**Kick-off memo: battery crop sprayer**

Contract sprayers keep asking us for a machine that can treat small, wet or terraced fields where a tractor can't go. We will build a battery-powered agricultural spraying multirotor drone, 240 a year.

**What it must do**
- Carry 10 litres (10 kg) of spray and empty the tank in under 5 minutes.
- Hover for 10 minutes (0.17 h) from full packs, drawing no more than 3.6 kW. Customers' chargers serve 44.4 V lithium packs.
- Leave no bare strip under the machine when flown 1.5 to 2 m above the crop, and not drip when spraying stops.
- With a full tank and one motor dead, still come down under control.

**Handling**
- No more than 20 kg with batteries and an empty tank.
- No more than 2.4 m across the rotor tips in flight. Packed, it must fit a 1.2 m square on a pickup bed.
- One person readies it, packs it and changes batteries in the field without tools. The tank is filled without removing covers.

**Ground and weather**
- Survive a level landing at 3 g with a full tank.
- Stand at least 80 mm clear of stubble.
- Live with spray mist, dust and daily cleaning.

**How we make it**
We are a small drone workshop with our own metal and plastics shop. We do no carbon-fibre work, and our moulds for hollow plastic parts can't hold metal inserts.

## Design

**Staying up with one motor dead**

I start from weight. My budget is 15.8 kg ready to fly with an empty tank, so 25.8 kg at take-off, or 253 N.

A quadrotor with a dead motor falls. In a six-rotor, the motor opposite the dead one must also throttle back, so four carry the load: 253 / 4 = 63 N each. The propeller I have in mind gives about 67 N at 6,000 rpm, which leaves almost nothing to steer with. With eight rotors, six carry 42 N each. Eight it is.

Propeller size follows from the 3.6 kW. Eight 22 inch (559 mm) discs cover 1.96 m², and the ideal hover power is 253^1.5 / √(2 × 1.2 × 1.96) = 1.85 kW, 52% of the limit. With 18 inch discs it is 2.27 kW, or 63%, more than I expect from blade, motor and controller together.

The motor is a bought 170 rpm/V outrunner. It gives 0.056 N m per ampere, so 1.1 N m at 20 A continuously and 1.8 N m in short peaks at 32 A. I estimate that the propeller needs 0.8 N m in hover and 1.6 at full thrust. Two 8 x 19 x 6 ball bearings carry the shaft, with no gearing.

Two 12-cell, 8 Ah packs in parallel hold 44.4 × 16 = 710 Wh. At 3.6 kW, 0.17 h takes 612 Wh. Full thrust draws about 210 A, and the packs are rated at 15 × 16 = 240 A.

**Folding eight arms into a pickup**

Eight straight arms hinged at the frame, about 200 mm from the centre, would put 67 × 0.607 = 41 N m on every hinge. Instead, four booms run out to forks 380 mm from the centre, and each fork carries two arms at 40 degrees to the boom. Each hinge face then sees 67 × 0.424 = 28 N m, and the frame has four roots to hold.

Folding the arms down would be simplest, but the rotor is 434 mm along the arm from its pin and the arms are only 418 mm above the ground. So they fold sideways about upright pins. The anticlockwise arm of each pair goes first, through 102 degrees. The clockwise ones close 75 degrees outside them.

An arm must not rattle when open. The pin and the lock are 30 mm apart, so 0.1 mm of play at the lock would swing the motor 1.5 mm. A knurled M6 screw therefore goes through a tongue on the arm's socket into a countersunk hole in the fork. The hole lies 0.3 mm short of the screw's axis, so the screw's 45 degree shoulder wedges the machined faces shut. Seven turns free the arm, and a keeper pin stops the screw falling out.

Lift makes the joint bear on its top edge, 18 mm above the pin's middle: 28 / 0.018 ≈ 1.6 kN, shared by pin and screw. That justifies 7075 for forks and sockets, and hardened stainless steel for pins and screws. The forks and sockets are milled, because their faces, pin holes and tube bores must agree.

**Tubes without carbon**

Carbon would be lighter, but we can't work it. Drawn 6061 tube of 30 mm serves for both lengths:

- **Arm, 1 mm wall:** 67 N × 390 mm / 639 mm³ = 41 MPa at the socket's mouth. One of the two pegging holes sits on the stretched side. Even with the full moment and a threefold local rise it sees about 130 MPa, half of yield; its fatigue life has still to be worked out.
- **Boom, 2 mm wall:** 134 N × 571 mm / 1,155 mm³ = 66 MPa at the outer clamp. A 25 mm tube with this wall would bend 1.8 times as far.

Each boom sits in two pairs of milled clamps, 112 and 170 mm from the centre, between a 2.5 mm bottom plate and a 2 mm top plate. The outer pair holds 134 × 634 / 58 ≈ 1.5 kN on two M3 bolts, or 146 MPa in each.

If one motor of a fork stops, the other twists the boom with 67 × 0.307 = 20.6 N m. Friction alone is a poor thing to trust here, so two 4 mm dowels in the inner clamp pass into the tube wall. They bear at about 92 MPa and also set the boom's roll and length.

**Ten litres between the legs**

A tank on top would put the liquid above the rotors and take the satellite receiver's view. I hang it between four splayed legs and clamp it to the legs themselves, so in a landing the frame plates take the bending that the liquid causes in the legs, but not its weight.

It is rotation moulded in HDPE with a 3 mm wall, which suits a large hollow part at 240 a year. As the mould can't hold inserts, 15 closed bosses with brass threads are spin-welded in afterwards. At 3 g each leg clamp's insert carries about 120 N. The filler stands on a nose beyond the canopy, so only its own cap comes off to fill it.

At 3 g a leg takes about 200 N. On a 25 x 1 tube leaning 21 degrees that gives 27 N m at the upper bolt hole, or 80 MPa on the net section. At the hole's edge, three times the full section's 62 MPa makes 186, against a yield of about 240.

The packs lie on a tray on the tank, under the frame. Two straps and the lead plugs come undone by hand, and the packs lift over a 12 mm lip and slide out. A 62 mm wall stands between them and the filler.

**Spray**

Four nozzles of 0.6 l/min at 3 bar need 2.4 l/min, and the bought diaphragm pump gives 3.5. They hang under the side motors, 1.51 m apart across the flight path. They lean outward with the motors by 5 degrees, so their 110 degree fans meet about 0.63 m below the tips. Each has a sprung anti-drip valve.

**Moulded, formed and cut**

Eight motor mounts per machine make 1,920 a year, enough for injection moulds. Each mount is two glass-filled nylon halves that part along the arm's axis and clamp round it, with 2 degrees of draft. The speed controller rides on a die-cast heat sink that closes a window underneath, so both come out with four screws. The blades are moulded too. The shell needs only 240 pairs, so it is vacuum formed in ASA with 3 degrees of draft. The flat aluminium plates are laser cut.

**Wires over the hinge**

One 6 mm loom per motor runs inside boom, fork and arm. Folding draws out up to about 31 mm, which three heat-set turns inside the arm give and take back. Hoses are tied underneath. A distribution board in the middle feeds eight plugs. With the canopy off, it lies open once the four screws of the controller deck are out.

**Building it**

Bottom plate, board, lower shell and safety switch come first, then booms and top plate. The landing gear and the finished tank follow, then arms, looms and controllers. Flight controller, propellers, packs and canopy go on last.

**Against the brief**

- 10 litres: fills to 12 mm below the tank's top by my estimate; to be confirmed with water.
- Emptying: to be tested. It takes 10 / 2.4 = 4.2 minutes if the pump holds 3 bar at the nozzles.
- 3.6 kW and 10 minutes: to be tested. At the 17 kg tallied below, ideal hover power is 1.99 kW, 55% of the limit. The flight uses 86% of the packs, so aged ones will fall short: we must fit larger packs, or set the capacity at which they retire.
- No bare strip: to be tested in the downwash; on geometry the fans overlap well above the crop. Dripping: to be tested.
- One motor dead: the thrust is there, 44 N of 67 N per rotor at 17 kg empty; control to be tested.
- 20 kg: met at 15.8 kg by budget. A piece-by-piece tally comes nearer 17 kg, which also passes, but the first machine must be weighed.
- 2.4 m: met, 2.16 m across opposite tips.
- 1.2 m square: met, 1.05 m, provided the blades are laid along their arms.
- No tools: met for folding and batteries; whether one person can lift it onto the pickup is to be tried. Filling without removing covers: met.
- 3 g landing: to be tested. The legs are strong enough by the sum above, but a drop test must prove the tank's clamps and welds and the skid tees. The 2.5 mm bottom plate isn't yet shown to be strong enough: 27 N m on a strip as wide as the 44 mm leg socket would be 590 MPa, far past yield. How far the load spreads must be worked out, and the plate stiffened there if need be.
- 80 mm: met, 93 mm under the outlet elbow.
- Mist and dust: partly missed. The frame's electronics sit behind a foam seal, but the packs lie outside it, and the motors are open, with varnished windings and shielded bearings. They must be wiped, not hosed. The packs need a splash-proof cover that opens by hand, and the motors must be a type proofed against washing; cooling and weight have to be worked out. The plugs inside the mounts, which mist can reach through the motors, need sealed types.

I estimate 30 mΩ from the packs to a shorted loom, which would draw 44.4 / 0.03 ≈ 1.5 kA and burn. So each motor branch has a 30 A ceramic fuse that can break 5 kA, soldered under the distribution board. It passes the 26 A of full thrust and stays below the 40 A of the loom's contacts. A blown fuse leaves one dead motor, the case that eight rotors are there for, and is replaced in the workshop.

The battery plugs are the only hard disconnect, and hands at them are among the rotors. A sealed toggle switch under the frame, a hand's width from the plugs, therefore makes the flight controller block all motors while the packs are handled. The controller is set to obey it only while the motors stand, so a broken wire can't stop them in flight.

Two weak spots stay open. Finger-tight locks preload the hinge faces less than lift loads them, so the faces can part and wear; the locks need a larger knob or a cam lever. I estimate the first bending mode of boom and arm at only 20 Hz; if the flight controller can't be tuned around that, both tubes must be stiffer.

The model that follows doesn't have the packs' cover, the proofed motors or the sealed plugs yet. They hold up its release, as do the open points above.

design.py (build123d, millimetres) builds the pieces and their assembly, and ends with product, the parts list, where each made piece names the folder of its shop programs. Its other words: bodies: what moves as one, the first standing still; joins: how the copies of a body hold; joints: a tree, each at 0 in the pose drawn; stops: copies that meet at the end of a range; cables: drawn only; order: each copy with the way it comes from, and how far; show: about six seconds of the product at work; carries: the load of its use; yearly: how many are made in a year; spec: the ratings, loads, sizes and flows of such a product; drives: what moves each axis; tools: tool points with their payload; balances: it walks, flies, swims or balances. Part 1 of 4:

FILE: design.py
"""Eight-rotor crop sprayer, 10 litres: four forked booms, eight folding arms, an underslung tank and four nozzles."""
import functools
import math

from build123d import *


# ---- layout
ARM_Z = 418  # arm plane above the floor
FORK_AT = 380  # body centre to fork centre
FORK_ANGLE = 40  # each arm from its boom
ARM_REACH = 478  # fork centre to rotor axis
MOTOR_TILT = 5  # the rotors lean inward
TUBE_D, TUBE_WALL, BOOM_WALL = 30, 1, 2  # a boom carries two arms
SOCKET_PLAY = 0.1  # of a drawn tube, which holds 0.05 each way, in its socket
SLIT = 1.2
STRETCH = 0.03  # share by which a soft sleeve or clip is under the size of what it grips
CLAMP_GAP = 0.6  # left between two halves that grip a tube
LEAD_IN = 0.5
CORNER, SMALL_CORNER = 4.5, 3.2  # inside corners left by cutters of 8 and 6 mm
CLEAR = {3: 3.4, 4: 4.5, 5: 5.5}  # clearance holes
TAP_DRILL = {3: 2.5, 4: 3.3, 5: 4.2, 6: 5}
PITCH = {3: 0.5, 4: 0.7, 5: 0.8, 6: 1}
SUNK_HEAD_D = 6.72  # ISO 10642 M3
G18, G14 = (9.73, 0.907), (13.16, 1.337)  # ISO 228 pipe threads G1/8 and G1/4: diameter, pitch

# ---- centre frame, about the body centre in the arm plane
FRAME_H = 20  # arm plane to either plate
BOTTOM_T, TOP_T = 2.5, 2
PLATE_X, PLATE_Y, PLATE_DIAGONAL, PLATE_R = 146, 143, 254, 12
CLAMP_AT = (112, 170)
CLAMP_W, CLAMP_T, CLAMP_BOLT, CLAMP_WAIST, CLAMP_NIP = 50, 10, 20, 0.5, 0.04
DOWEL_D, DOWEL_L, DOWEL_HOLE_D = 4, 8, 4.05  # two in each inner clamp set the boom's roll and length
DOWEL_SEAT_D = 3.98  # reamed under size: the press fit alone keeps an ISO 2338 m6 dowel out of the boom's bore
BOOM_START = 100
BRACKET_X, BRACKET_Y, BRACKET_T, BRACKET_FOOT, BRACKET_KNEE = 137, 30, 8, 12, 4.5
CANOPY_SCREW_Z, CANOPY_WASHER, GLUE_LINE = 7, (7, 1), 0.14
SPACER_AT = (50, 128)
LEAD_HOLE, LEAD_HOLE_D = (23, -128), 20
PUMP_LEAD_HOLE, PUMP_LEADS = (108, -12), [(2.5, 4), (-3, 2.5)]  # the pump's and the flow meter's: x in the grommet, diameter
LEAD_CLAMP_Y, LEAD_CLAMP_REACH, LEAD_CLAMP_W, LEAD_CLAMP_T, PILLAR_H = -99, 12, 9.5, 1, 15
HATCH = (144, 140, 20)  # in the top plate; the distribution board comes out through it
LID, LID_T, LID_SCREWS = (176, 152, 24), 2, (160, 72)  # the controller deck, which closes the hatch
WIRE_SLOT, SLOT_X, SLOT_Y = (44, 12), 40, 48
BUSH_L, BUSH_WALL, BUSH_RIM = 8, 1.2, (28, 1.5)
BOARD_HALF, BOARD_DIAGONAL, BOARD_T, BOARD_SCREW, STANDOFF_H = 66, 62, 2, (40, 0), 10
BOARD_Z = STANDOFF_H - FRAME_H
PLUG_SIDE, PLUG_PAD, PLUG_POLES, PLUG_SIZE = 10, 54, 7.2, (15.5, 8.2)  # XT60 sockets, two toward each boom
SIGNAL_AT, SIGNAL_SIDE = 38, 8
THROTTLE_SOCKET, SIGNAL_SOCKET = (7.5, 6.4, 7.5), (12, 8.3, 9.6)  # JST XA, 2 poles; JST PUD, 10 poles
SHROUD_WALL, SHROUD_FLOOR, PLUG_GRIP, BARB = 0.7, 1.5, 3, 0.5
BATTERY_PADS, BATTERY_PAD_Y, WIRE_HOLE_D, PLUG_HOLE_D = (-18, -6, 6, 18), -54, 4.8, 2.7
MODULE_PLUG_AT = {"power": (0, 56), "pump": (56, 0)}
FUSE_AT, FUSE_D, FUSE_L, FUSE_DROP = (28, 3.6), 6.3, 32, 3.6  # two along each boom's line, under the board
SWITCH_AT, SWITCH, SWITCH_D, SWITCH_HOLE_D, SWITCH_NECK, SWITCH_LEAN, SWITCH_NUT = (86, -128), (13, 20, 16), 12, 12.4, 9, 12, (17, 3)  # beside the packs' way out
CONTROLLER, DAMPER_D, DAMPER_H, DAMPER_GRID = (48, 72, 16), 8, 6, (34, 58)
GNSS_AT, GNSS_D, GNSS_H = (0, 102), 50, 14
RECEIVER_AT, RECEIVER = (0, -94), (42, 26, 11)
POWER_MODULE_AT, POWER_MODULE = (0, 112), (50, 34, 14)
PUMP_DRIVER_AT, PUMP_DRIVER = (100, 14), (40, 24, 12)

# ---- shell
SHELL_X, SHELL_WALL, SHELL_DRAFT, SEAM = 153, 1.5, 3, 1
SEAL_T, SEAL_DOWN, SEAL_UP, SEAL_LEAN, SEAL_SQUEEZE = 1, 6, 3, 15, 0.5  # the seal's lip behind the seam
SHELL_CORNERS = [(62, 151, 20), (82, 164, 20), (104, 164, 30), (SHELL_X, 115, 24)]  # a quarter of the rim: x, y, radius
ROOF_H, ROOF_ARCH, ROOF_EDGE = 57, 440, 9  # height of the channel, radius fore and aft, edge radius
ROOF_CORNERS = [(62, 0, 14), (76, 7, 14), (112, 4, 120), (170, -14, 0)]  # half of the crown: x, rise, radius
LOWER_DEPTH, LOWER_EDGE = FRAME_H + BOTTOM_T + SHELL_WALL, 5
HEAD_HOLE_D, LEG_WINDOW, LEAD_WINDOW_D = 8, (38, 48), 25
COLLAR_AT, COLLAR_D, COLLAR_L, COLLAR_RIM_D, COLLAR_RIM_T = 190, 37, 10, 44, 3
CATCH_W, CATCH_T, CATCH_UP, CATCH_DOWN, CATCH_HOOK, CATCH_FLARE = 28, 2, 6, 34, 2.5, 3
CATCH_FOOT = LOWER_DEPTH - 0.9

# ---- fork and folding joint; u runs along the arm from the fork centre, v toward the hinge side
FORK_H = 36
BOOM_MOUTH, BOOM_SEAT, FORK_NECK, CROTCH = -42, -9, -10, 16  # along the boom, from the fork centre
BOOM_SOCKET_D = 36.6
BOOM_PEGS = (-36, -15)
BRANCH_IN, BRANCH_OUT = -1, 13
FLANGE_U, FACE_U, FLANGE_IN, GUSSET_U = 40, 54, -17, 27
PIN_U, PIN_V, PIN_D, PIN_PLAY = 44, 23.5, 5, 0.04
EAR_R, CLEVIS_V, CLEVIS_GAP = 6, 17, 20.3
KNUCKLE_H, NOSE_LAND = 18, (-7, -4)  # the nose is the folded stop
FOLD = {1: 102, -1: 75}  # of two arms that face each other, the anticlockwise one folds first, and the other lies outside it
HINGE_WASHER = (12, 1.4)
GROOVE_V, GROOVE_H = -6.5, 12.5
TONGUE_U, TONGUE_IN, TONGUE_OUT, TONGUE_H = 43, -8.5, -24, 12
LOCK_U, LOCK_D, LOCK_HEAD, LOCK_TURNS = 48.5, 6, (10, 4.5), 7
LOCK_HOLE_D, LOCK_HOLE_DEPTH, LOCK_SINK, LOCK_PLAY, LOCK_DRAW = 4, 6, 0.6, 1, 0.3  # the hole is countersunk LOCK_SINK deep, and lies LOCK_DRAW short of the screw's axis
LOCK_ENTRY, LOCK_TIP_D, LOCK_NECK_D = 5, 1, 4
SPRING_WASHER, SPRING_FITTED = (12, 6.4, 0.3), 0.8  # 1.2 high when free
KEEPER_D, KEEPER_U, KEEPER_V = 1.5, LOCK_U + 2.85, TONGUE_OUT + 1.75
SIGHT_V, SIGHT_D = -3.5, 2.5  # the screw's nose shows in this hole when the arm is locked
LOCK_SEAT = GROOVE_V - TONGUE_OUT + SPRING_FITTED  # head to the mouth of the fork's hole
LOCK_LENGTH = LOCK_SEAT + LOCK_ENTRY
WAY_V, WAY_D, WAY_FLARE, WAY_END, JUNCTION_D, JUNCTION_X = 6, 9, 1.5, -2, 24, 4  # cable ways
LINER_L, LINER_WALL, GLUE_PLAY = 46, 0.5, 0.1
SOCKET_WAY_D, SOCKET_BUSH_RIM = 13, (15.5, 1.5)
LUG_L, LUG_H, LUG_RIM = 12, 12, 4
FORK_PINCH, SOCKET_PINCH = 24, 23.5
SAW_D, SAW_REACH = 40, 13  # slitting saw, and how near it comes to the tube's axis
FORK_SLIT_END, SOCKET_SLIT_END = -27, 80
SOCKET_D, SOCKET_H, SOCKET_BACK, SOCKET_END, SOCKET_SIDE, ARM_SEAT, ARM_PEG = 36.4, 36, 59, 88, 19, 56, 70
PEG_HOLE_D = 3.2
PIN_HEAD, PIN_TAIL, PIN_FLOAT, CLIP_GROOVE = (8, 2.2), 3, 0.2, (4, 0.8)  # groove for E-clip DIN 6799, 4

# ---- motor mount, about the rotor axis where it meets the arm's
POD_R, POD_WALL, POD_DRAFT = 38, 3, 2
DECK_Z, DECK_T, BOWL_Z, BOWL_T, BOWL_EDGE = 9, 3.5, -16, 2.5, 5
SLEEVE_END, TUBE_END, BELL_ROOM = -104, -48, 36.5
POD_LUGS, POD_LUG_Y, POD_LUG_D, POD_LUG_Z = (-98, -84), 21.5, 8, (0.5, 15.5)
POD_PEG, POD_PEG_D, POD_PEG_H = -70, 4, 2
POD_BOSSES, POD_BOSS_D, POD_PILOT_D, POD_PILOT_L = (36, 42), 6.2, 2.5, 12.5
PHASE_SLOT_X, PHASE_SLOT, DECK_SLOT = 23, (13, 5), (15, 10)  # the deck's slot passes the motor's plug
ESC, ESC_PLAY, ESC_SOCKET_Y, LOOM_SOCKET, PHASE_SOCKET = (48, 30, 10), 1, 7, (13, 7.6, 10), (11, 7.6, 10)
SINK_D, SINK_FLATS, SINK_T, SINK_DRAFT = 64, 62, 2, 4.5
FIN_T, FIN_H, FIN_ROOT, FIN_ROWS, FIN_PITCH = 2, 5, 0.6, 11, POD_BOSSES[1] / 8

# ---- motor 6215, about its mounting face
BELL_D, BELL_Z, BELL_EDGE, BELL_CROWN, BELL_WALL = 70, 4, 27.5, 31, 1.8
SEAT_D, SEAT_Z, PILOT_D, PILOT_H = 24, 33, 6, 3
STATOR_D, STATOR_Z, STATOR_H, COIL_END, SLOTS, MAGNETS, AIR_GAP = 62, 7.5, 15, 2, 24, 28, 0.4
MOTOR_BASE_T, MOTOR_CIRCLE, BEARING_TUBE_D = 5, 32, 25
SHAFT_D, BEARING_D, BEARING_W, INNER_RING_D, BEARING_Z = 8, 19, 6, 11.5, (2, 18)  # two 698 ZZ

# ---- propeller
PIVOT_R, HUB_SCREW, EYE_D, ROOT_T, ROOT_TONGUE, SHANK_T, WASHER_T = 22, 7, 20, 7, 26, 5, 1
HUB_T, HUB_PLATE_T, HUB_PLATE_W, HUB_PLATE_D, POST = 6, 3, 15, 18, (21.4, 10)
POST_TOP = HUB_T + ROOT_T + 2 * WASHER_T
PIVOT_D, PIVOT_THREAD, BLADE_PLAY, BLADE_WASHER_D, WASHER_SQUEEZE = 10, 10.5, 0.2, 14, 0.2
BLADE_RISE, TRAILING_LAND = 18, 0.8
BLADE_ROWS = [  # from the pivot: span, leading edge, trailing edge, angle, thickness, share of it below the chord
    (3, 7.5, -7.5, 0, 4.4, 0.5), (12, 9, -9.5, 1, 4.4, 0.5), (23, 12, -17, 10, 4.4, 0.45), (36, 14, -28, 18, 4.4, 0.35),
    (51, 15, -32, 21, 4.3, 0.25), (72, 14, -29, 18.5, 4.1, 0.2), (102, 12, -23, 14.5, 3.6, 0.2), (140, 10.5, -19, 11.5, 3, 0.25),
    (180, 9.5, -15, 9, 2.5, 0.3), (220, 9, -11.5, 8, 2, 0.3), (257.5, 8, -8, 7, 1.6, 0.35)]
PROP_POSES = [(87, 111, -77), (52, 84, -97), (86, 114, -74), (109, 77, -111), (77, 97, -78), (105, 74, -112), (71, 116, -72), (101, 80, -98)]
BLADE_SWING = (124, 123)  # from open to the hub's post: toward the leading edge, toward the trailing edge

# ---- nozzle, below the heat sink
STEM_HEAD_D, STEM_HEAD_L, STEM_RIM_D, STEM_RIM_L, STEM_D, STEM_L = 26, 20, 29, 3, 18, 40
STEM_FLAT, STEM_PORT_Z, STEM_SCREW_Y, STEM_BORE_D, PORT_DEPTH = 11, -10, 8.5, 5, 8
NOZZLE_D, NOZZLE_L, VALVE_Z, VALVE_NUT, VALVE_KNOB = 20, 37, -18, (27, 13, 31), (18, 43)
NOZZLE_CAP_D, NOZZLE_CAP_L, NOZZLE_WINGS, NOZZLE_TIP = 26, 21, (36, 5), (12, 13)
NOZZLE_SPIGOT, NOZZLE_LUGS = (16, 9), (21, 5, 3)  # the cap's bayonet
HOSE_D, FEED_D, FITTING_L = 6, 8, 19
TEE_AT, TEE_REACH, TEE_D, TEE_SCREW = [(-92, 0), (-148, 0), (148, 0)], 22, 15, 10
BOOM_TIE, ARM_TIE = 286, 300

# ---- landing gear; along a leg, z runs up from the skid's axis and x points outward
SKID_X, SKID_D, SKID_WALL, SKID_L = 268, 16, 1.5, 500
FOAM_D, FOAM_L, MID_FOAM_L = 34, 108, 92
SKID_Z = FOAM_D / 2
LEG_Y, LEG_D, LEG_WALL, SPLAY = 66, 25, 1, 21
LEG_TOP = (ARM_Z - FRAME_H - BOTTOM_T - SKID_Z) / math.cos(math.radians(SPLAY))
LEG_X = SKID_X - LEG_TOP * math.sin(math.radians(SPLAY))
LEG_FROM, LEG_TO, LEG_BOLTS, LEG_FLAT, FOOT_FLAT = 12, 395, (32, 372), 14.5, 16.5
FOOT_D, FOOT_H, FOOT_BAR_D, FOOT_BAR_L, FOOT_BAR_FLAT, FOOT_BOSS_D, FOOT_CORE_D = 29.6, 46, 22, 38, 12.5, 9, 21
LEG_SOCKET_D, LEG_SOCKET_FROM, LEG_BASE_FROM, LEG_BASE_W, LEG_SCREWS = 31, 358, 389, 44, (18, 34)
LEG_SLIT_L, LEG_THREAD = 28, 9
TANK_CLAMP_AT, TANK_CLAMP_D, TANK_CLAMP_H, TANK_CLAMP_PINCH = 262, 31, 14, 21
TANK_FOOT_X, TANK_FOOT_T, TANK_FOOT_L, TANK_SCREW_Y = 18, 5, 32, 25

# ---- tank, in the product's frame
TANK_TOP, TANK_BELT, TANK_CHIN, TANK_FLOOR = 291, 231, 193, 146
TANK_NEAR, TANK_WALL, TANK_EDGE, TANK_DRAFT = -168, 3, 7, 2
BOSS_D, BOSS_FLANGE_D, BOSS_FLANGE_T = 13, 19, 2  # the rotation mould holds no inserts, so each comes in a closed boss that is spun onto the wall
TANK_X = SKID_X - (TANK_FOOT_X + BOSS_FLANGE_T) / math.cos(math.radians(SPLAY)) - (TANK_BELT - SKID_Z) * math.tan(math.radians(SPLAY))
TANK_PARTING = TANK_BELT + 2.8  # where the rounded belt is widest
TANK_CORNER, TANK_SLOPE, TANK_SIDE_SLOPE = 60, 24, 33
BED_W, BED_Y, BED_DEPTH, CHANNEL_X, CHANNEL = 172, (-145, 140), 4, 34, (48, 265, 7)
DIMPLE_AT, DIMPLE = (114, -78), (30, 56, 9)
DRAIN_Y, DRAIN = -156, (48, 76)  # a notch in the near rim, which lets spilt liquid out of the channels
NOSE_Y, NOSE_HALF, NOSE_CHIN, NOSE_SLOPE, FILLER_Y = 265, 16, 222, 18, 221  # the far end carries the filler
NECK_D, NECK_H, NECK_PITCH, NECK_HOLE_D = 60, 24, 6, 50  # S60 x 6 canister thread
SUMP_Y, SUMP_D, SUMP_H, SUMP_PITCH, SUMP_HOLE_D = 0, 36, 20, 2, 28
OUTLET_D, OUTLET_DEPTH, OUTLET_FLOOR, OUTLET_RELIEF, STRAINER_T, STRAINER_SQUEEZE = 44, 18, 8, (37, 4.15), 2.5, 0.5
OUTLET_FLATS, OUTLET_GRIP_D, OUTLET_GRIP_L, SUMP_BEAD = 46, 52, 12, (28, 1.5, 0.8)  # the bead's diameter, width and height
TANK_INSERT_D, TANK_INSERT_L, TANK_THREAD, INSERT_COLLAR = 7, 12, 10.5, (9, 3)
FACE_INSERTS = (20, 240)
PACK, PACK_Y = (76, 190, 65), 60
TRAY_W, TRAY_T, TRAY_LIP, TRAY_WALL, TRAY_SCREWS, TRAY_WINDOW, STRAP_GRID, STRAP = 216, 1.5, 12, 62, (198, 110), (46, 110), 70, (20, 1.5)
PAD, PAD_GRID = (160, 20, 2), 150
LEAD_D = 6
PLUGS = [((-44, -155, 359), (-60, -157, 327)), ((-31, -155, 352), (-47, -157, 317)), ((19, -155, 355), (29, -157, 317)), ((21, -169, 367), (-1, -170, 331))]
RED_PLUG_D, BLACK_PLUG_D, PLUG_L = 13, 10, 38
PUMP_Y, PUMP_PLATE, PUMP_PLATE_SCREWS, PUMP_SCREWS = -120, (70, 92, 3), (56, 72), (28, 24)
PUMP_HEAD, PUMP_HEAD_Y, PUMP_CAN_D, PUMP_CAN_Y, PUMP_AXIS, PUMP_PORT, PUMP_PORT_Y = (42, 56, 36), 8, 40, -60, 21, 38, 24
METER_X, METER_L, METER_D, STEM_GRIP = 68, 36, 26, 10

ON_BASE = (Align.CENTER, Align.CENTER, Align.MIN)
HANGING = (Align.CENTER, Align.CENTER, Align.MAX)


def tan(degrees):
    return math.tan(math.radians(degrees))


def turned(x, y, degrees):
    c, s = math.cos(math.radians(degrees)), math.sin(math.radians(degrees))
    return x * c - y * s, x * s + y * c


def grid(dx, dy):
    return [(sx * dx / 2, sy * dy / 2) for sx in (-1, 1) for sy in (-1, 1)]


def aimed(at, way):
    """A place whose z points along way."""
    return Location(Plane(at, z_dir=way))


def outline(corners):
    """A sketch through (x, y, radius) corners, given anticlockwise."""
    with BuildSketch() as sketch:
        Polygon(*[c[:2] for c in corners], align=None)
        for x, y, r in corners:
            if r:
                fillet(sketch.vertices().sort_by_distance((x, y, 0))[0], r)
    return sketch.sketch


def both_sides(corners):
    return corners + [(-x, y, r) for x, y, r in reversed(corners)]


def four_quarters(corners):
    """corners run clockwise through the first quarter."""
    return both_sides([(x, -y, r) for x, y, r in corners] + corners[::-1])


def revolved(*profile):
    """A solid turned about z from (radius, z) points."""
    with BuildPart() as part:
        with BuildSketch(Plane.XZ):
            Polygon(*profile, align=None)
        revolve(axis=Axis.Z)
    return part.part


def tube(d, wall, length, holes=()):
    """A tube along z from 0. holes: (z, diameter, walls drilled from +x)."""
    with BuildPart() as part:
        with BuildSketch():
            Circle(d / 2)
            Circle(d / 2 - wall, mode=Mode.SUBTRACT)
        extrude(amount=length)
        for z, hole, walls in holes:
            with Locations(aimed((d / 2, 0, z), (1, 0, 0))):
                Hole(hole / 2, d * walls / 2)
    return part.part


# ---- places
BODY = Pos(0, 0, ARM_Z)
BOOMS = [BODY * Rot(0, 0, 45 + 90 * k) for k in range(4)]  # far right, far left, near left, near right
FORKS = [boom * Pos(FORK_AT, 0, 0) for boom in BOOMS]
HANDS = [1, -1] * 4  # 1: the arm leaves its boom anticlockwise, and its rotor turns anticlockwise
ARMS = [FORKS[i // 2] * Rot(0, 0, hand * FORK_ANGLE) for i, hand in enumerate(HANDS)]
SOCKETS = [arm * Rot(90 - 90 * hand, 0, 0) for arm, hand in zip(ARMS, HANDS)]
HINGES = [arm * Pos(PIN_U, hand * PIN_V, 0) for arm, hand in zip(ARMS, HANDS)]
LOCKS = [socket * aimed((LOCK_U, GROOVE_V - LOCK_SEAT, 0), (0, -1, 0)) for socket in SOCKETS]
PODS = [arm * Pos(ARM_REACH, 0, 0) * Rot(0, -MOTOR_TILT, 0) for arm in ARMS]
MOTORS = [pod * Pos(0, 0, DECK_Z) for pod in PODS]
BELLS = [motor * Rot(0, 0, pose[0]) for motor, pose in zip(MOTORS, PROP_POSES)]
HUBS = [bell * Pos(0, 0, SEAT_Z) for bell in BELLS]
PIVOTS = [hub * Rot(0, 0, a) * Pos(PIVOT_R, 0, HUB_T) for hub in HUBS for a in (0, 180)]
FOLDS = [fold for pose in PROP_POSES for fold in pose[1:]]
BLADES = [pivot * Pos(0, 0, WASHER_T + ROOT_T / 2) * Rot(0, 0, fold) for pivot, fold in zip(PIVOTS, FOLDS)]
SIDE_ARMS = [1, 2, 5, 6]
SINKS = [pod * Pos(0, 0, BOWL_Z) for pod in PODS]
STEMS = [SINKS[i] * Pos(0, 0, -SINK_T) for i in SIDE_ARMS]
LEGS = [Rot(0, 0, a) * Pos(SKID_X, s * LEG_Y, SKID_Z) * Rot(0, -SPLAY, 0) for a in (0, 180) for s in (1, -1)]
SKIDS = [Rot(0, 0, a) * Pos(SKID_X, 0, SKID_Z) * Rot(0, -SPLAY, 0) * Rot(-90, 0, 0) for a in (0, 180)]
TANK_CLAMPS = [leg * Pos(0, 0, TANK_CLAMP_AT) * Rot(180 * (k % 2), 0, 0) for k, leg in enumerate(LEGS)]
BRACKETS = [BODY * Rot(0, 0, a) * Pos(BRACKET_X, s * BRACKET_Y, 0) for a in (0, 180) for s in (1, -1)]
ON_BOSS = Pos(0, 0, BOSS_FLANGE_T)
PUMP = Pos(0, PUMP_Y, TANK_CHIN - (PUMP_Y - TANK_NEAR) * tan(TANK_SLOPE)) * Rot(180 - TANK_SLOPE, 0, 0) * ON_BOSS
TRAY = Pos(0, PACK_Y, TANK_TOP) * ON_BOSS
SUMP_END = Pos(0, SUMP_Y, TANK_FLOOR - SUMP_H)
MOTOR_PLUGS = [BOOMS[i // 2] * Pos(PLUG_PAD, hand * PLUG_SIDE, BOARD_Z + BOARD_T) for i, hand in enumerate(HANDS)]
FUSES = [BOOMS[i // 2] * Pos(FUSE_AT[0], hand * FUSE_AT[1], BOARD_Z) for i, hand in enumerate(HANDS)]
TEES = [BODY * Pos(x, y, -LOWER_DEPTH - TEE_D / 2) * Rot(0, 0, a) for (x, y), a in zip(TEE_AT, (180, 90, -90))]
ALONG_X = Rot(0, 90, 0) * Rot(0, 0, 180)  # lays a tube along x, its drilled side up

CLAMP_HOLES = [turned(r, s * CLAMP_BOLT, 45 + 90 * k) for k in range(4) for r in CLAMP_AT for s in (1, -1)]
BRACKET_HOLES = grid(2 * BRACKET_X, 2 * BRACKET_Y)
SPACER_HOLES, LID_HOLES = grid(2 * SPACER_AT[0], 2 * SPACER_AT[1]), grid(*LID_SCREWS)
LEG_CENTRES = grid(2 * LEG_X, 2 * LEG_Y)
LEG_HOLES = [(x + dx, y + dy) for x, y in LEG_CENTRES for dx, dy in grid(*LEG_SCREWS)]
BOARD_HOLES = [turned(*BOARD_SCREW, 90 * k) for k in range(4)]
LEAD_HOLES = [(s * LEAD_HOLE[0], LEAD_HOLE[1]) for s in (-1, 1)] + [PUMP_LEAD_HOLE]
PILLAR_HOLES = [(s * (LEAD_HOLE[0] + LEAD_CLAMP_REACH), LEAD_CLAMP_Y) for s in (-1, 1)]
POST_HOLES = SPACER_HOLES + LID_HOLES + BOARD_HOLES + PILLAR_HOLES  # of all that stands on the bottom plate by one screw
TEE_HOLES = [tuple((tee * Pos(TEE_SCREW, -TEE_SCREW, 0)).position)[:2] for tee in TEES]
TRAY_HOLES = grid(*TRAY_SCREWS)
CANOPY_SCREWS = [Rot(0, 0, a) * Pos(SHELL_X - CANOPY_SCREW_Z * tan(SHELL_DRAFT), s * BRACKET_Y, CANOPY_SCREW_Z) * Rot(0, 90 - SHELL_DRAFT, 0) for a in (0, 180) for s in (1, -1)]
TANK_INSERTS = [
    *[clamp * aimed((-TANK_FOOT_X, TANK_SCREW_Y, 0), (1, 0, 0)) for clamp in TANK_CLAMPS],
    *[TRAY * Pos(x, y, 0) for x, y in TRAY_HOLES],
    *[PUMP * Pos(x, y, 0) for x, y in grid(*PUMP_PLATE_SCREWS)],
    *[Pos(s * FACE_INSERTS[0], TANK_NEAR + (FACE_INSERTS[1] - TANK_PARTING) * tan(TANK_DRAFT), FACE_INSERTS[1]) * Rot(90 - TANK_DRAFT, 0, 0) * ON_BOSS for s in (-1, 1)],
    Pos(0, DRAIN_Y, TANK_TOP - CHANNEL[2]) * ON_BOSS]


# ======== centre frame
def plate_outline():
    return outline(four_quarters([(PLATE_DIAGONAL - PLATE_Y, PLATE_Y, PLATE_R), (PLATE_X, PLATE_DIAGONAL - PLATE_X, PLATE_R)]))


def make_bottom_plate():
    with BuildPart() as plate:
        with BuildSketch():
            add(plate_outline())
            with Locations(*CLAMP_HOLES, *BRACKET_HOLES, *POST_HOLES, *LEG_HOLES, *TEE_HOLES):
                Circle(CLEAR[3] / 2, mode=Mode.SUBTRACT)
            with Locations(*LEAD_HOLES):
                Circle(LEAD_HOLE_D / 2, mode=Mode.SUBTRACT)
            with Locations(SWITCH_AT):
                Circle(SWITCH_HOLE_D / 2, mode=Mode.SUBTRACT)
        extrude(amount=BOTTOM_T)
    return plate.part


def make_top_plate():
    with BuildPart() as plate:
        with BuildSketch():
            add(plate_outline())
            with Locations(*CLAMP_HOLES, *BRACKET_HOLES, *SPACER_HOLES, *LID_HOLES):
                Circle(CLEAR[3] / 2, mode=Mode.SUBTRACT)
            RectangleRounded(*HATCH, mode=Mode.SUBTRACT)
        extrude(amount=TOP_T)
    return plate.part


def make_controller_deck():
    """Carries the flight controller. With its four screws out, the board and all its plugs lie open."""
    with BuildPart() as deck:
        with BuildSketch():
            RectangleRounded(*LID)
            with Locations(*LID_HOLES):
                Circle(CLEAR[3] / 2, mode=Mode.SUBTRACT)
            for reach, start in ((SLOT_X, 0), (SLOT_Y, 90)):
                with PolarLocations(reach, 2, start):
                    SlotOverall(*WIRE_SLOT, rotation=90, mode=Mode.SUBTRACT)  # wires to the controller's sockets
        extrude(amount=LID_T)
    return deck.part


def make_boom_clamp():
    """One half; the bore lies along z."""
    with BuildPart() as clamp:
        with BuildSketch():
            with Locations((0, CLAMP_GAP / 2)):
                Rectangle(CLAMP_W, FRAME_H - CLAMP_GAP / 2, align=(Align.CENTER, Align.MIN))
            with Locations((0, -CLAMP_NIP)):
                Circle(TUBE_D / 2, mode=Mode.SUBTRACT)
            with Locations((0, FRAME_H + TUBE_D - CLAMP_WAIST)):
                Circle(TUBE_D, mode=Mode.SUBTRACT)  # bears on the plate on either side of its middle only
        extrude(amount=CLAMP_T / 2, both=True)
        with Locations(*[aimed((s * CLAMP_BOLT, FRAME_H, 0), (0, 1, 0)) for s in (-1, 1)]):
            Hole(CLEAR[3] / 2, FRAME_H)
        with Locations(aimed((0, FRAME_H, 0), (0, 1, 0))):
            Hole(DOWEL_SEAT_D / 2, FRAME_H / 2)
    return clamp.part


BRACKET_THREAD = 8
BRACKET_TAPS = [(aimed((0, 0, s * FRAME_H), (0, 0, s)), BRACKET_THREAD) for s in (1, -1)]
BRACKET_TAPS.append((Pos(-BRACKET_X, -BRACKET_Y, 0) * CANOPY_SCREWS[0] * Pos(0, 0, -SHELL_WALL * math.cos(math.radians(SHELL_DRAFT))), 7))


def tapped(d, depth):
    """A blind tapped hole down from z = 0, with the drill's run-out below it."""
    core, drilled = TAP_DRILL[d] / 2, depth + 4 * PITCH[d]
    return revolved((0, 0), (0, -drilled - core * tan(31)), (core, -drilled), (core, -depth), (d / 2, -depth), (d / 2, 0))


def drilled(d, depth, lead_in=0):
    """A blind hole down from z = 0, with the drill's point."""
    mouth = [(d / 2, -lead_in), (d / 2 + lead_in, 0)] if lead_in else [(d / 2, 0)]
    return revolved((0, 0), (0, -depth - d / 2 * tan(31)), (d / 2, -depth), *mouth)


def make_canopy_bracket():
    """A post between the plates, whose sloping face carries the canopy; below its knee it stands clear of the seal."""
    face, foot, lean = SHELL_X - SHELL_WALL - BRACKET_X, BRACKET_FOOT / 2, tan(SHELL_DRAFT)
    with BuildPart() as bracket:
        with BuildSketch(Plane.XZ):
            add(outline([(-foot, -FRAME_H, 0), (foot, -FRAME_H, 0), (foot, -1, 2 * SMALL_CORNER), (face - BRACKET_KNEE * lean, BRACKET_KNEE, 0), (face - FRAME_H * lean, FRAME_H, 0), (-foot, FRAME_H, 0)]))
        extrude(amount=BRACKET_T / 2, both=True)
        for place, depth in BRACKET_TAPS:
            add(place * tapped(3, depth), mode=Mode.SUBTRACT)
    return bracket.part


def board_corners():
    side = BOARD_DIAGONAL * math.sqrt(2) - BOARD_HALF
    return four_quarters([(side, BOARD_HALF, 0), (BOARD_HALF, side, 0)])


def make_distribution_board():
    with BuildPart() as board:
        with BuildSketch():
            add(outline(board_corners()))
            with Locations(*BOARD_HOLES):
                Circle(3.2 / 2, mode=Mode.SUBTRACT)
            with Locations(*[(x, BATTERY_PAD_Y) for x in BATTERY_PADS]):
                Circle(WIRE_HOLE_D / 2, mode=Mode.SUBTRACT)
            with PolarLocations(PLUG_PAD, 4, 45), GridLocations(0, 2 * PLUG_SIDE, 1, 2), GridLocations(0, PLUG_POLES, 1, 2):
                Circle(PLUG_HOLE_D / 2, mode=Mode.SUBTRACT)
        extrude(amount=BOARD_T)
    return board.part


# ======== shell
def shell_outline(inset):
    with BuildSketch() as rim:
        add(outline(four_quarters(SHELL_CORNERS)))
        if inset:
            offset(amount=-inset)
    return rim.sketch


@functools.cache
def canopy_body(inset):
    """The canopy as a solid on z = 0: drafted walls under a roof that arches fore and aft, with a channel between two shoulders."""
    with BuildSketch(Plane.XZ) as crown:
        half = [(x, ROOF_H + rise, r) for x, rise, r in ROOF_CORNERS] + [(ROOF_CORNERS[-1][0], -ROOF_H, 0)]
        add(outline(both_sides(half[::-1])))
        if inset:
            offset(amount=-inset)
    arch = Axis((0, 0, ROOF_H - ROOF_ARCH), (1, 0, 0))
    with BuildPart() as body:
        extrude(shell_outline(inset), 1.5 * ROOF_H, taper=SHELL_DRAFT)
        revolve(crown.sketch.rotate(arch, -30), arch, 60, mode=Mode.INTERSECT)
        walls = [face for face in body.faces() if abs(face.normal_at().Z) < 0.2]
        fillet([edge for face in walls for edge in face.edges() if edge.bounding_box().min.Z > ROOF_EDGE], ROOF_EDGE - inset)
    return body.part


@functools.cache
def lower_shell_body(inset):
    """The lower shell as a solid, bottom up."""
    with BuildPart() as body:
        extrude(shell_outline(inset), LOWER_DEPTH - inset, taper=SHELL_DRAFT)
        fillet(body.faces().sort_by(Axis.Z)[-1].edges(), LOWER_EDGE - inset)
    return body.part


BOOM_NOTCHES = [Rot(0, 0, 45 + 90 * k) * Pos(COLLAR_AT + COLLAR_RIM_T, 0, 0) * Rot(0, 90, 0) for k in range(4)]


def make_canopy():
    with BuildPart() as canopy:
        add(canopy_body(0))
        add(canopy_body(SHELL_WALL), mode=Mode.SUBTRACT)
        split(bisect_by=Plane.XY.offset(SEAM / 2))
        with Locations(*BOOM_NOTCHES):
            Cylinder(COLLAR_D / 2, 2 * COLLAR_L, align=HANGING, mode=Mode.SUBTRACT)
        with Locations(*CANOPY_SCREWS):
            Hole(CLEAR[3] / 2, 2 * SHELL_WALL)
    return canopy.part


def make_lower_shell():
    with BuildPart() as shell:
        add(lower_shell_body(0))
        add(lower_shell_body(SHELL_WALL), mode=Mode.SUBTRACT)
        split(bisect_by=Plane.XY.offset(SEAM / 2))
        mirror(about=Plane.XY, mode=Mode.REPLACE)
        with Locations(*BOOM_NOTCHES):
            Cylinder(COLLAR_D / 2, 2 * COLLAR_L, align=HANGING, mode=Mode.SUBTRACT)
        with BuildSketch(Plane.XY.offset(-LOWER_DEPTH)):
            with Locations(*CLAMP_HOLES, *POST_HOLES):
                Circle(HEAD_HOLE_D / 2)
            with Locations(*BRACKET_HOLES, *TEE_HOLES):
                Circle(CLEAR[3] / 2)
            with Locations(*LEAD_HOLES):
                Circle(LEAD_WINDOW_D / 2)
            with Locations(SWITCH_AT):
                Circle(SWITCH_HOLE_D / 2)
            with Locations(*LEG_CENTRES):
                RectangleRounded(*LEG_WINDOW, CORNER)
        extrude(amount=SHELL_WALL, mode=Mode.SUBTRACT)
    return shell.part


def make_canopy_catch():
    """A tab on the canopy's near face, with a barb under the lower shell and a flared tip that guides it over the rim. x points out of the shell and y up."""
    lean, foot = tan(SHELL_DRAFT), -CATCH_FOOT
    with BuildPart() as catch:
        with BuildSketch():
            Polygon((0, 0), (0, foot + LOWER_EDGE / 2), (-CATCH_HOOK, foot), (-CATCH_HOOK, foot - 1), (CATCH_FLARE, -CATCH_DOWN), (CATCH_FLARE + CATCH_T, -CATCH_DOWN),
                    (CATCH_FLARE + CATCH_T, 1 - CATCH_DOWN), (CATCH_T, 1 + 2 * CATCH_FLARE - CATCH_DOWN), (CATCH_T, CATCH_UP), (-CATCH_UP * lean, CATCH_UP), align=None)
        extrude(amount=CATCH_W / 2, both=True)
    return catch.part


def make_boom_collar():
    bore = TUBE_D * (1 - STRETCH) / 2
    with BuildPart() as collar:
        add(revolved((bore, -COLLAR_L), (COLLAR_D / 2, -COLLAR_L), (COLLAR_D / 2, 0), (COLLAR_RIM_D / 2, 0), (COLLAR_RIM_D / 2, COLLAR_RIM_T), (bore, COLLAR_RIM_T)))
        fillet(collar.faces().sort_by(Axis.Z)[-1].outer_wire().edges(), COLLAR_RIM_T / 2)
    return collar.part


# ======== booms, forks and arms
BOOM_L = FORK_AT + BOOM_SEAT - BOOM_START
BOOM_HOLES = [(CLAMP_AT[0] - BOOM_START, DOWEL_HOLE_D, 2), *[(FORK_AT + x - BOOM_START, PEG_HOLE_D, 1) for x in BOOM_PEGS]]
ARM_L = ARM_REACH + TUBE_END - ARM_SEAT
ARM_HOLES = [(ARM_PEG - ARM_SEAT, PEG_HOLE_D, 2), (ARM_REACH + POD_PEG - ARM_SEAT, CLEAR[4], 1)]


def make_boom():
    return tube(TUBE_D, BOOM_WALL, BOOM_L, BOOM_HOLES)


def make_arm_tube():
    return tube(TUBE_D, TUBE_WALL, ARM_L, ARM_HOLES)


def barrel_section(d, flats, pinch):
    """A tube socket seen from its mouth: two flats for the pegging screws, and a lug toward +x or -x for the pinch screw."""
    side = math.copysign(1, pinch)
    with BuildSketch() as section:
        Circle(d / 2)
        with Locations((pinch / 2, 0)):
            Rectangle(abs(pinch) + 2 * LUG_RIM, LUG_H)
        fillet([v for v in section.vertices() if 0 < side * v.X < d / 2 and 0 < abs(v.Y) < LUG_H], CORNER)
        Rectangle(2 * d, flats, mode=Mode.INTERSECT)
    return section.sketch


def fork_plan():
    """The fork from above: x runs out along the boom."""
    side, c, s = BOOM_SOCKET_D / 2, math.cos(math.radians(FORK_ANGLE)), math.sin(math.radians(FORK_ANGLE))
    branch = [((CROTCH + BRANCH_IN * s) / c, BRANCH_IN, 0), (FLANGE_U, BRANCH_IN, CORNER), (FLANGE_U, FLANGE_IN, 1.5), (FACE_U, FLANGE_IN, 0), (FACE_U, CLEVIS_V, 0),
              (PIN_U + EAR_R, PIN_V - 3, CORNER), (PIN_U + EAR_R, PIN_V + EAR_R, EAR_R - 0.1), (PIN_U - EAR_R, PIN_V + EAR_R, EAR_R - 0.1), (PIN_U - EAR_R, PIN_V - 3, CORNER),
              (GUSSET_U, BRANCH_OUT, 2 * CORNER), ((side - BRANCH_OUT * c) / s, BRANCH_OUT, 2 * CORNER)]
    left = [(*turned(u, v, FORK_ANGLE), r) for u, v, r in branch]
    left[0] = (*left[0][:2], 2 * CORNER)
    lug = [(BOOM_MOUTH, -FORK_PINCH - LUG_RIM, 0), (BOOM_MOUTH + LUG_L, -FORK_PINCH - LUG_RIM, 2), (BOOM_MOUTH + LUG_L, -side, CORNER)]
    return outline(left + [(BOOM_MOUTH, side, 0)] + lug + [(x, -y, r) for x, y, r in reversed(left)])


FORK_BRANCHES = [Rot(0, 0, hand * FORK_ANGLE) * Rot(90 - 90 * hand, 0, 0) for hand in (1, -1)]
LOCK_HOLE, WAY_MOUTH = aimed((LOCK_U - LOCK_DRAW, GROOVE_V, 0), (0, -1, 0)), aimed((FACE_U, WAY_V, 0), (1, 0, 0))
SIGHT_HOLES = [turned(LOCK_U, hand * SIGHT_V, hand * FORK_ANGLE) for hand in (1, -1)]


def make_fork():
    mouth = Plane.YZ.offset(BOOM_MOUTH)
    pinch = (BOOM_MOUTH + LUG_L / 2, -FORK_PINCH)
    with BuildPart() as round_off:
        with BuildSketch(mouth):
            Rectangle(2 * FORK_H, 2 * FORK_H)
            add(barrel_section(BOOM_SOCKET_D, FORK_H, -FORK_PINCH), mode=Mode.SUBTRACT)
        extrude(amount=FORK_NECK - BOOM_MOUTH)
    with BuildPart() as fork:
        extrude(fork_plan(), FORK_H / 2, both=True)
        add(round_off.part, mode=Mode.SUBTRACT)
        bore, depth = (TUBE_D + SOCKET_PLAY) / 2, BOOM_SEAT - BOOM_MOUTH
        add(mouth * revolved((0, 0), (bore + LEAD_IN, 0), (bore, LEAD_IN), (bore, depth), (JUNCTION_D / 2, depth), (JUNCTION_D / 2, JUNCTION_X - BOOM_MOUTH), (0, JUNCTION_X - BOOM_MOUTH)), mode=Mode.SUBTRACT)
        for arm in FORK_BRANCHES:
            with Locations(arm * Pos(PIN_U, CLEVIS_V, 0)):
                Box(2 * (PIN_U - GUSSET_U), 3 * EAR_R, CLEVIS_GAP, align=(Align.CENTER, Align.MIN, Align.CENTER), mode=Mode.SUBTRACT)
            with Locations(arm * Pos(LOCK_U, GROOVE_V, 0)):
                Box(2 * (LOCK_U - FLANGE_U), GROOVE_V - FLANGE_IN, GROOVE_H, align=(Align.CENTER, Align.MAX, Align.CENTER), mode=Mode.SUBTRACT)
            with Locations(arm * Pos(PIN_U, PIN_V, 0)):
                Cylinder(PIN_D / 2, FORK_H, mode=Mode.SUBTRACT)
            add(arm * LOCK_HOLE * drilled(LOCK_HOLE_D, LOCK_HOLE_DEPTH, LOCK_SINK), mode=Mode.SUBTRACT)
            add(arm * WAY_MOUTH * drilled(WAY_D, FACE_U - WAY_END, WAY_FLARE), mode=Mode.SUBTRACT)
        with Locations(*SIGHT_HOLES):
            Cylinder(SIGHT_D / 2, FORK_H, align=ON_BASE, mode=Mode.SUBTRACT)
        with BuildSketch():
            with Locations((FORK_SLIT_END - SAW_D / 2, -SAW_REACH - SAW_D / 2)):
                SlotCenterToCenter(SAW_D, SAW_D)
        extrude(amount=SLIT / 2, both=True, mode=Mode.SUBTRACT)
        with Locations(pinch):
            Cylinder(CLEAR[3] / 2, LUG_H, align=ON_BASE, mode=Mode.SUBTRACT)
            Cylinder(3 / 2, LUG_H, align=HANGING, mode=Mode.SUBTRACT)
        with Locations(*[(x, 0) for x in BOOM_PEGS]):
            Cylinder(3 / 2, FORK_H, align=ON_BASE, mode=Mode.SUBTRACT)
    return fork.part


def knuckle_plan(fold):
    """The socket's knuckle from above, about its pin. Its nose lands on the floor of the fork's clevis when the arm is folded."""
    tip, heel = (turned(u, CLEVIS_V - PIN_V, -fold) for u in NOSE_LAND)
    tangent = turned(EAR_R, 0, math.degrees(math.atan2(heel[1], heel[0]) + math.acos(EAR_R / math.hypot(*heel))))
    back = SOCKET_BACK - PIN_U
    with BuildSketch() as plan:
        Circle(EAR_R)
        add(outline([(0, -EAR_R, 0), (back, -EAR_R, 0), (back, 1, 0), (EAR_R, EAR_R, EAR_R), (*tip, 0), (*heel, 0), (*tangent, 0)]))
    return plan.sketch


def make_arm_socket(fold=FOLD[1]):
    """x runs along the arm from the fork centre; the hinge is at +y."""
    side, lug, pinch = SOCKET_D / 2, SOCKET_PINCH + LUG_RIM, (SOCKET_END - LUG_L / 2, SOCKET_PINCH)
    with BuildPart() as socket:
        with BuildSketch(Plane.YZ.offset(SOCKET_BACK)):
            add(barrel_section(SOCKET_D, SOCKET_H, SOCKET_PINCH))
        extrude(amount=SOCKET_END - SOCKET_BACK)
        extrude(outline([(SOCKET_BACK, side, CORNER), (SOCKET_END - LUG_L, side, CORNER), (SOCKET_END - LUG_L, lug + CORNER, 0), (SOCKET_BACK, lug + CORNER, 0)]), SOCKET_H, both=True, mode=Mode.SUBTRACT)
        with BuildSketch(Plane.YZ.offset(FACE_U)):
            half = [(TONGUE_OUT, SOCKET_H / 2, 2 * CORNER), (SOCKET_SIDE, SOCKET_H / 2, SMALL_CORNER), (SOCKET_SIDE, KNUCKLE_H / 2, CORNER), (PIN_V + 1, KNUCKLE_H / 2, 0)]
            add(outline([(v, -z, r) for v, z, r in half] + half[::-1]))
        extrude(amount=SOCKET_BACK - FACE_U)
        extrude(Pos(PIN_U, PIN_V) * knuckle_plan(fold), KNUCKLE_H / 2, both=True)
        extrude(outline([(TONGUE_U, TONGUE_OUT, 0), (FACE_U, TONGUE_OUT, 0), (FACE_U, TONGUE_IN, 0), (TONGUE_U, TONGUE_IN, 0)]), TONGUE_H / 2, both=True)
        bore = (TUBE_D + SOCKET_PLAY) / 2
        add(Plane.YZ * revolved((0, ARM_SEAT), (bore, ARM_SEAT), (bore, SOCKET_END - LEAD_IN), (bore + LEAD_IN, SOCKET_END), (0, SOCKET_END)), mode=Mode.SUBTRACT)
        with Locations(WAY_MOUTH):
            Cylinder(SOCKET_WAY_D / 2, ARM_SEAT - FACE_U, align=ON_BASE, mode=Mode.SUBTRACT)
        with BuildSketch():
            with Locations((SOCKET_SLIT_END + SAW_D / 2, SAW_REACH + SAW_D / 2)):
                SlotCenterToCenter(SAW_D, SAW_D)
        extrude(amount=SLIT / 2, both=True, mode=Mode.SUBTRACT)
        with Locations((PIN_U, PIN_V)):
            Cylinder(PIN_D / 2, KNUCKLE_H, mode=Mode.SUBTRACT)
        with Locations(pinch):
            Cylinder(CLEAR[3] / 2, LUG_H, align=HANGING, mode=Mode.SUBTRACT)
            Cylinder(3 / 2, LUG_H, align=ON_BASE, mode=Mode.SUBTRACT)
        with Locations((ARM_PEG, 0)):
            Cylinder(3 / 2, SOCKET_H, mode=Mode.SUBTRACT)
        with Locations(aimed((LOCK_U, TONGUE_OUT, 0), (0, -1, 0))):
            Hole(LOCK_D / 2, TONGUE_IN - TONGUE_OUT)
        with Locations((KEEPER_U, KEEPER_V)):
            Cylinder(KEEPER_D / 2, TONGUE_H, mode=Mode.SUBTRACT)
    return socket.part


def make_outer_socket():
    """Turned over, it serves the clockwise branch; its nose stops the arm short of the one that is folded inside it."""
    return make_arm_socket(FOLD[-1])


def make_hinge_pin():
    """The head's underside is on z = 0."""
    r, (head, thick), (groove, wide), grip = (PIN_D - PIN_PLAY) / 2, PIN_HEAD, CLIP_GROOVE, FORK_H + PIN_FLOAT
    end = -grip - PIN_TAIL
    return revolved((0, end), (r - LEAD_IN, end), (r, end + LEAD_IN), (r, -grip - wide), (groove / 2, -grip - wide), (groove / 2, -grip), (r, -grip), (r, 0),
                    (head / 2, 0), (head / 2, thick - LEAD_IN), (head / 2 - LEAD_IN, thick), (0, thick))


LOCK_NOSE_D = LOCK_HOLE_D - LOCK_PLAY
LOCK_NECK = SPRING_FITTED + KEEPER_V - TONGUE_OUT + KEEPER_D / 2 + LOCK_TURNS * PITCH[LOCK_D]  # from the head to the thread
LOCK_NOSE = LOCK_SEAT + LOCK_SINK + LOCK_PLAY / 2 - LOCK_DRAW
LOCK_THREAD, LOCK_CONE = LOCK_NOSE - (LOCK_D - LOCK_NOSE_D) / 2, LOCK_LENGTH - (LOCK_NOSE_D - LOCK_TIP_D) / 2


def make_lock_screw():
    """M6, with a knurled head above z = 0. Its conical shoulder lands on the outer side of the fork's countersink, and wedges the stop faces shut; thread and shoulder are greased.
    Its plain nose stands free in the hole, and catches the arm if the screw is slack. A spring washer under the head keeps it from running out. A keeper pin lies beside its neck, and stops the thread once the arm is free."""
    (head, thick), nose, neck = LOCK_HEAD, LOCK_NOSE_D / 2, LOCK_NECK_D / 2
    return revolved((0, -LOCK_LENGTH), (LOCK_TIP_D / 2, -LOCK_LENGTH), (nose, -LOCK_CONE), (nose, -LOCK_NOSE), (LOCK_D / 2, -LOCK_THREAD), (LOCK_D / 2, -LOCK_NECK), (neck, -LOCK_NECK), (neck, 0),
                    (head / 2 - LEAD_IN, 0), (head / 2, LEAD_IN), (head / 2, thick - LEAD_IN), (head / 2 - LEAD_IN, thick), (0, thick))


# ======== motor mount: two mouldings that part along the arm tube's axis
IN_POD = Rot(0, MOTOR_TILT, 0)  # the arm's frame, seen from the mount


def pod_split(side, gap=CLAMP_GAP / 2):
    return Plane(IN_POD * Pos(0, 0, side * gap))


def pod_sleeve(radius, start):
    return IN_POD * Solid.make_cylinder(radius, -start - POD_R / 2, Plane.YZ.offset(start))


@functools.cache
def mount_body(inset):
    """The mount's drum and sleeve as a solid, inset by a wall; the sleeve stops short of the bell."""
    top, low = DECK_Z - inset * DECK_T / POD_WALL, BOWL_Z
    with BuildPart() as body:
        add(pod_sleeve(TUBE_D / 2 + POD_WALL - inset, SLEEVE_END - POD_WALL))
        with Locations((0, 0, top)):
            Cone(BELL_ROOM + inset, BELL_ROOM + inset + TUBE_D * tan(POD_DRAFT), TUBE_D, align=ON_BASE, mode=Mode.SUBTRACT)
        add(revolved((0, low), (POD_R - inset - low * tan(POD_DRAFT), low), (POD_R - inset - top * tan(POD_DRAFT), top), (0, top)))
    return body.part


@functools.cache
def cover_body(inset):
    floor = BOWL_Z + inset * BOWL_T / POD_WALL
    with BuildPart() as body:
        add(revolved((0, floor), (POD_R - inset + floor * tan(POD_DRAFT), floor), (POD_R - inset + DECK_Z * tan(POD_DRAFT), DECK_Z), (0, DECK_Z)))
        fillet(body.faces().sort_by(Axis.Z)[0].edges(), BOWL_EDGE - inset)
        add(pod_sleeve(TUBE_D / 2 + POD_WALL - inset, SLEEVE_END - POD_WALL))
        split(bisect_by=Plane.XY.offset(floor))
    return body.part


def pod_half(body, side):
    """The shell of either half with its bolting lugs; side is 1 for the mount, -1 for the cover."""
    middle, span = sum(POD_LUGS) / 2, POD_LUGS[1] - POD_LUGS[0]
    face, reach = POD_LUG_Z[side > 0], POD_LUG_Z[1] - POD_LUG_Z[0]
    with BuildPart() as half:
        add(body(0))
        with BuildSketch(Plane.XY.offset(face)):
            with Locations(*[(x, s * POD_LUG_Y) for x in POD_LUGS for s in (1, -1)]):
                Circle(POD_LUG_D / 2)
        extrude(amount=-side * reach, taper=-POD_DRAFT)
        with BuildSketch(pod_split(side)):
            with Locations((middle, 0)):
                Rectangle(span, 2 * POD_LUG_Y + POD_LUG_D - 1)
        extrude(amount=side * POD_WALL, taper=2 * POD_DRAFT)
        add(body(POD_WALL), mode=Mode.SUBTRACT)
        split(bisect_by=pod_split(side), keep=Keep.TOP if side > 0 else Keep.BOTTOM)
        split(bisect_by=Plane(IN_POD * Pos(SLEEVE_END, 0, 0) * Rot(0, 90 - MOTOR_TILT + side * POD_DRAFT, 0)))
        with Locations(*[(x, s * POD_LUG_Y, face) for x in POD_LUGS for s in (1, -1)]):
            Cylinder(CLEAR[3] / 2, 2 * reach, mode=Mode.SUBTRACT)
    return half.part


def boss_reliefs():
    """The screw bosses are cored from above, down to their pilot holes."""
    start = BOWL_Z + BOWL_T + POD_PILOT_L
    return [Pos(x, y, start) * Solid.make_cone(CLEAR[3] / 2, CLEAR[3] / 2 + (DECK_Z - start) * tan(1), DECK_Z - start) for x, y in grid(*POD_BOSSES)]

def make_motor_mount():
    under, foot = DECK_Z - DECK_T, BOWL_Z + BOWL_T
    peg = (IN_POD * Pos(POD_PEG, 0, TUBE_D / 2 - POD_PEG_H)).position
    with BuildPart() as mount:
        add(pod_half(mount_body, 1))
        with Locations(*[(x, y, foot) for x, y in grid(*POD_BOSSES)]):
            Cone(POD_BOSS_D / 2, POD_BOSS_D / 2 + (under - foot) * tan(1), under - foot, align=ON_BASE)
            Cone(POD_PILOT_D / 2, POD_PILOT_D / 2 - POD_PILOT_L * tan(0.5), POD_PILOT_L, align=ON_BASE, mode=Mode.SUBTRACT)
        add(boss_reliefs(), mode=Mode.SUBTRACT)
        with Locations(peg):  # keeps the mount from turning on the tube
            Cone(POD_PEG_D / 2 - 0.2, POD_PEG_D / 2, POD_PEG_H + 1, align=ON_BASE)
        with BuildSketch(Plane.XY.offset(under)):
            with PolarLocations(MOTOR_CIRCLE / 2, 4, 45):
                Circle(CLEAR[3] / 2)
            with Locations((-PHASE_SLOT_X, 0)):
                SlotOverall(*DECK_SLOT, rotation=90)
            Circle(BEARING_D / 2)
        extrude(amount=DECK_T, taper=-1, mode=Mode.SUBTRACT)
    return mount.part


def make_mount_cover():
    with BuildPart() as cover:
        add(pod_half(cover_body, -1))
        with BuildSketch(Plane.XY.offset(BOWL_Z)):  # the speed controller comes in through this window, plugged up
            RectangleRounded(ESC[0] + 2 * ESC_PLAY, ESC[1] + 2 * ESC_PLAY, SMALL_CORNER)
            with Locations(*grid(*POD_BOSSES)):
                Circle(CLEAR[3] / 2)
        extrude(amount=BOWL_T, mode=Mode.SUBTRACT)
    return cover.part


def fin_spans():
    """(y, from x, to x) of each fin. They stop short of the screws and the nozzle's stem, and leave a lane at -x for its hose."""
    spans, edge, seat = [], SINK_D / 2 - FIN_T, STEM_HEAD_D / 2 + FIN_T
    for row in range(FIN_ROWS):
        y = (row - FIN_ROWS // 2) * FIN_PITCH
        end = POD_BOSSES[0] / 2 - FIN_PITCH if abs(y) == POD_BOSSES[1] / 2 else math.sqrt(edge ** 2 - y ** 2)
        if abs(y) > seat:
            spans.append((y, -end, end))
        else:
            start = math.sqrt(seat ** 2 - y ** 2)
            spans += [(y, start, end), (y, -end, -start)] if abs(y) > FIN_PITCH else [(y, start, end)]
    return spans


def make_heat_sink():
    """Hangs from z = 0 and shuts the cover's window. The speed controller lies on it, and its fins stand in the open air under the rotor."""
    with BuildPart() as sink:
        with BuildSketch():
            Circle(SINK_D / 2)
            Rectangle(SINK_FLATS, SINK_D, mode=Mode.INTERSECT)  # the gate is broken off one flat
        extrude(amount=-SINK_T, taper=SINK_DRAFT)
        with BuildSketch(Plane.XY.offset(-SINK_T)):
            for y, start, end in fin_spans():
                with Locations(((start + end) / 2, y)):
                    SlotOverall(end - start, FIN_T)
        extrude(amount=-FIN_H, taper=SINK_DRAFT)
        fillet([edge for wire in sink.faces().filter_by(Plane.XY).group_by(Axis.Z)[1][0].inner_wires() for edge in wire.edges()], FIN_ROOT)
        with Locations(*grid(*POD_BOSSES)):
            Hole(CLEAR[3] / 2, SINK_T)
        with GridLocations(0, 2 * STEM_SCREW_Y, 1, 2):
            CounterSinkHole(CLEAR[3] / 2, SUNK_HEAD_D / 2, SINK_T, 90)  # ISO 10642 M3
    return sink.part


# ======== propeller
def hub_outline(end_d, middle_d):
    with BuildSketch() as plan:
        SlotCenterToCenter(2 * PIVOT_R, end_d)
        Circle(middle_d / 2)
        fillet([v for v in plan.vertices() if abs(v.X) < middle_d / 2 and abs(v.Y) > 1], 2 * CORNER)
    return plan.sketch


def make_hub():
    """The blades turn on two studs that are one with the hub, so no screw carries their pull."""
    with BuildPart() as hub:
        extrude(hub_outline(EYE_D, SEAT_D), HUB_T)
        with BuildSketch():
            SlotOverall(*POST)
            with PolarLocations(PIVOT_R, 2):
                Circle(PIVOT_D / 2)
        extrude(amount=POST_TOP)
        Cylinder(PILOT_D / 2, POST_TOP, align=ON_BASE, mode=Mode.SUBTRACT)
        with PolarLocations(HUB_SCREW, 2):
            Cylinder(CLEAR[3] / 2, POST_TOP, align=ON_BASE, mode=Mode.SUBTRACT)
        with PolarLocations(PIVOT_R, 2):
            Cylinder(TAP_DRILL[4] / 2, POST_TOP, align=ON_BASE, mode=Mode.SUBTRACT)
            with Locations((0, 0, POST_TOP)):
                Hole(4 / 2, PIVOT_THREAD)
    return hub.part


def make_hub_plate():
    with BuildPart() as plate:
        with BuildSketch():
            add(hub_outline(HUB_PLATE_W, HUB_PLATE_D))
            Circle(PILOT_D / 2, mode=Mode.SUBTRACT)
            with PolarLocations(HUB_SCREW, 2):
                Circle(CLEAR[3] / 2, mode=Mode.SUBTRACT)
            with PolarLocations(PIVOT_R, 2):
                Circle(CLEAR[4] / 2, mode=Mode.SUBTRACT)
        extrude(amount=HUB_PLATE_T)
    return plate.part


def chord_height(row, y):
    """Height of a blade's chord line at y."""
    return BLADE_RISE * (max(row[0] - BLADE_ROWS[1][0], 0) / BLADE_ROWS[-1][0]) ** 1.5 + y * tan(row[3])


def blade_section(row):
    span, lead, trail, _, thick, below = row
    fullness = [(0, 0), (0.07, 0.55), (0.18, 0.88), (0.34, 1), (0.55, 0.85), (0.78, 0.48), (1, 0)]  # along the chord
    sides = []
    for way, share in ((1, 1 - below), (-1, below)):
        rise = [TRAILING_LAND / 2 + f * (thick * share - TRAILING_LAND / 2) for _, f in fullness]
        ys = [lead + (trail - lead) * t for t, _ in fullness]
        sides.append([Vector(span, y, chord_height(row, y) + way * h) for y, h in zip(ys, rise)])
    top, bottom = (Edge.make_spline(side, parameters=[t ** 0.7 for t, _ in fullness]) for side in sides)
    return Face(Wire([top, Edge.make_line(sides[0][-1], sides[1][-1]), bottom, Edge.make_line(sides[1][0], sides[0][0])]))


@functools.cache
def make_blade_ccw():
    """22 x 8 inch. The pivot is the z axis, the span runs along x, and the leading edge is at +y."""
    with BuildPart() as blade:
        loft([blade_section(row) for row in BLADE_ROWS])
        extrude(outline([(0, -EYE_D / 3, 0), (ROOT_TONGUE / 2, -EYE_D / 3, EYE_D), (ROOT_TONGUE, 0, 1.5), (ROOT_TONGUE / 2, EYE_D / 3, EYE_D), (0, EYE_D / 3, 0)]), SHANK_T / 2, both=True)
        Cylinder(EYE_D / 2, ROOT_T)
        Cylinder((PIVOT_D + BLADE_PLAY) / 2, ROOT_T, mode=Mode.SUBTRACT)
    return blade.part


def make_blade_cw():
    with BuildPart() as blade:
        add(mirror(make_blade_ccw(), Plane.XZ, mode=Mode.PRIVATE))
    return blade.part
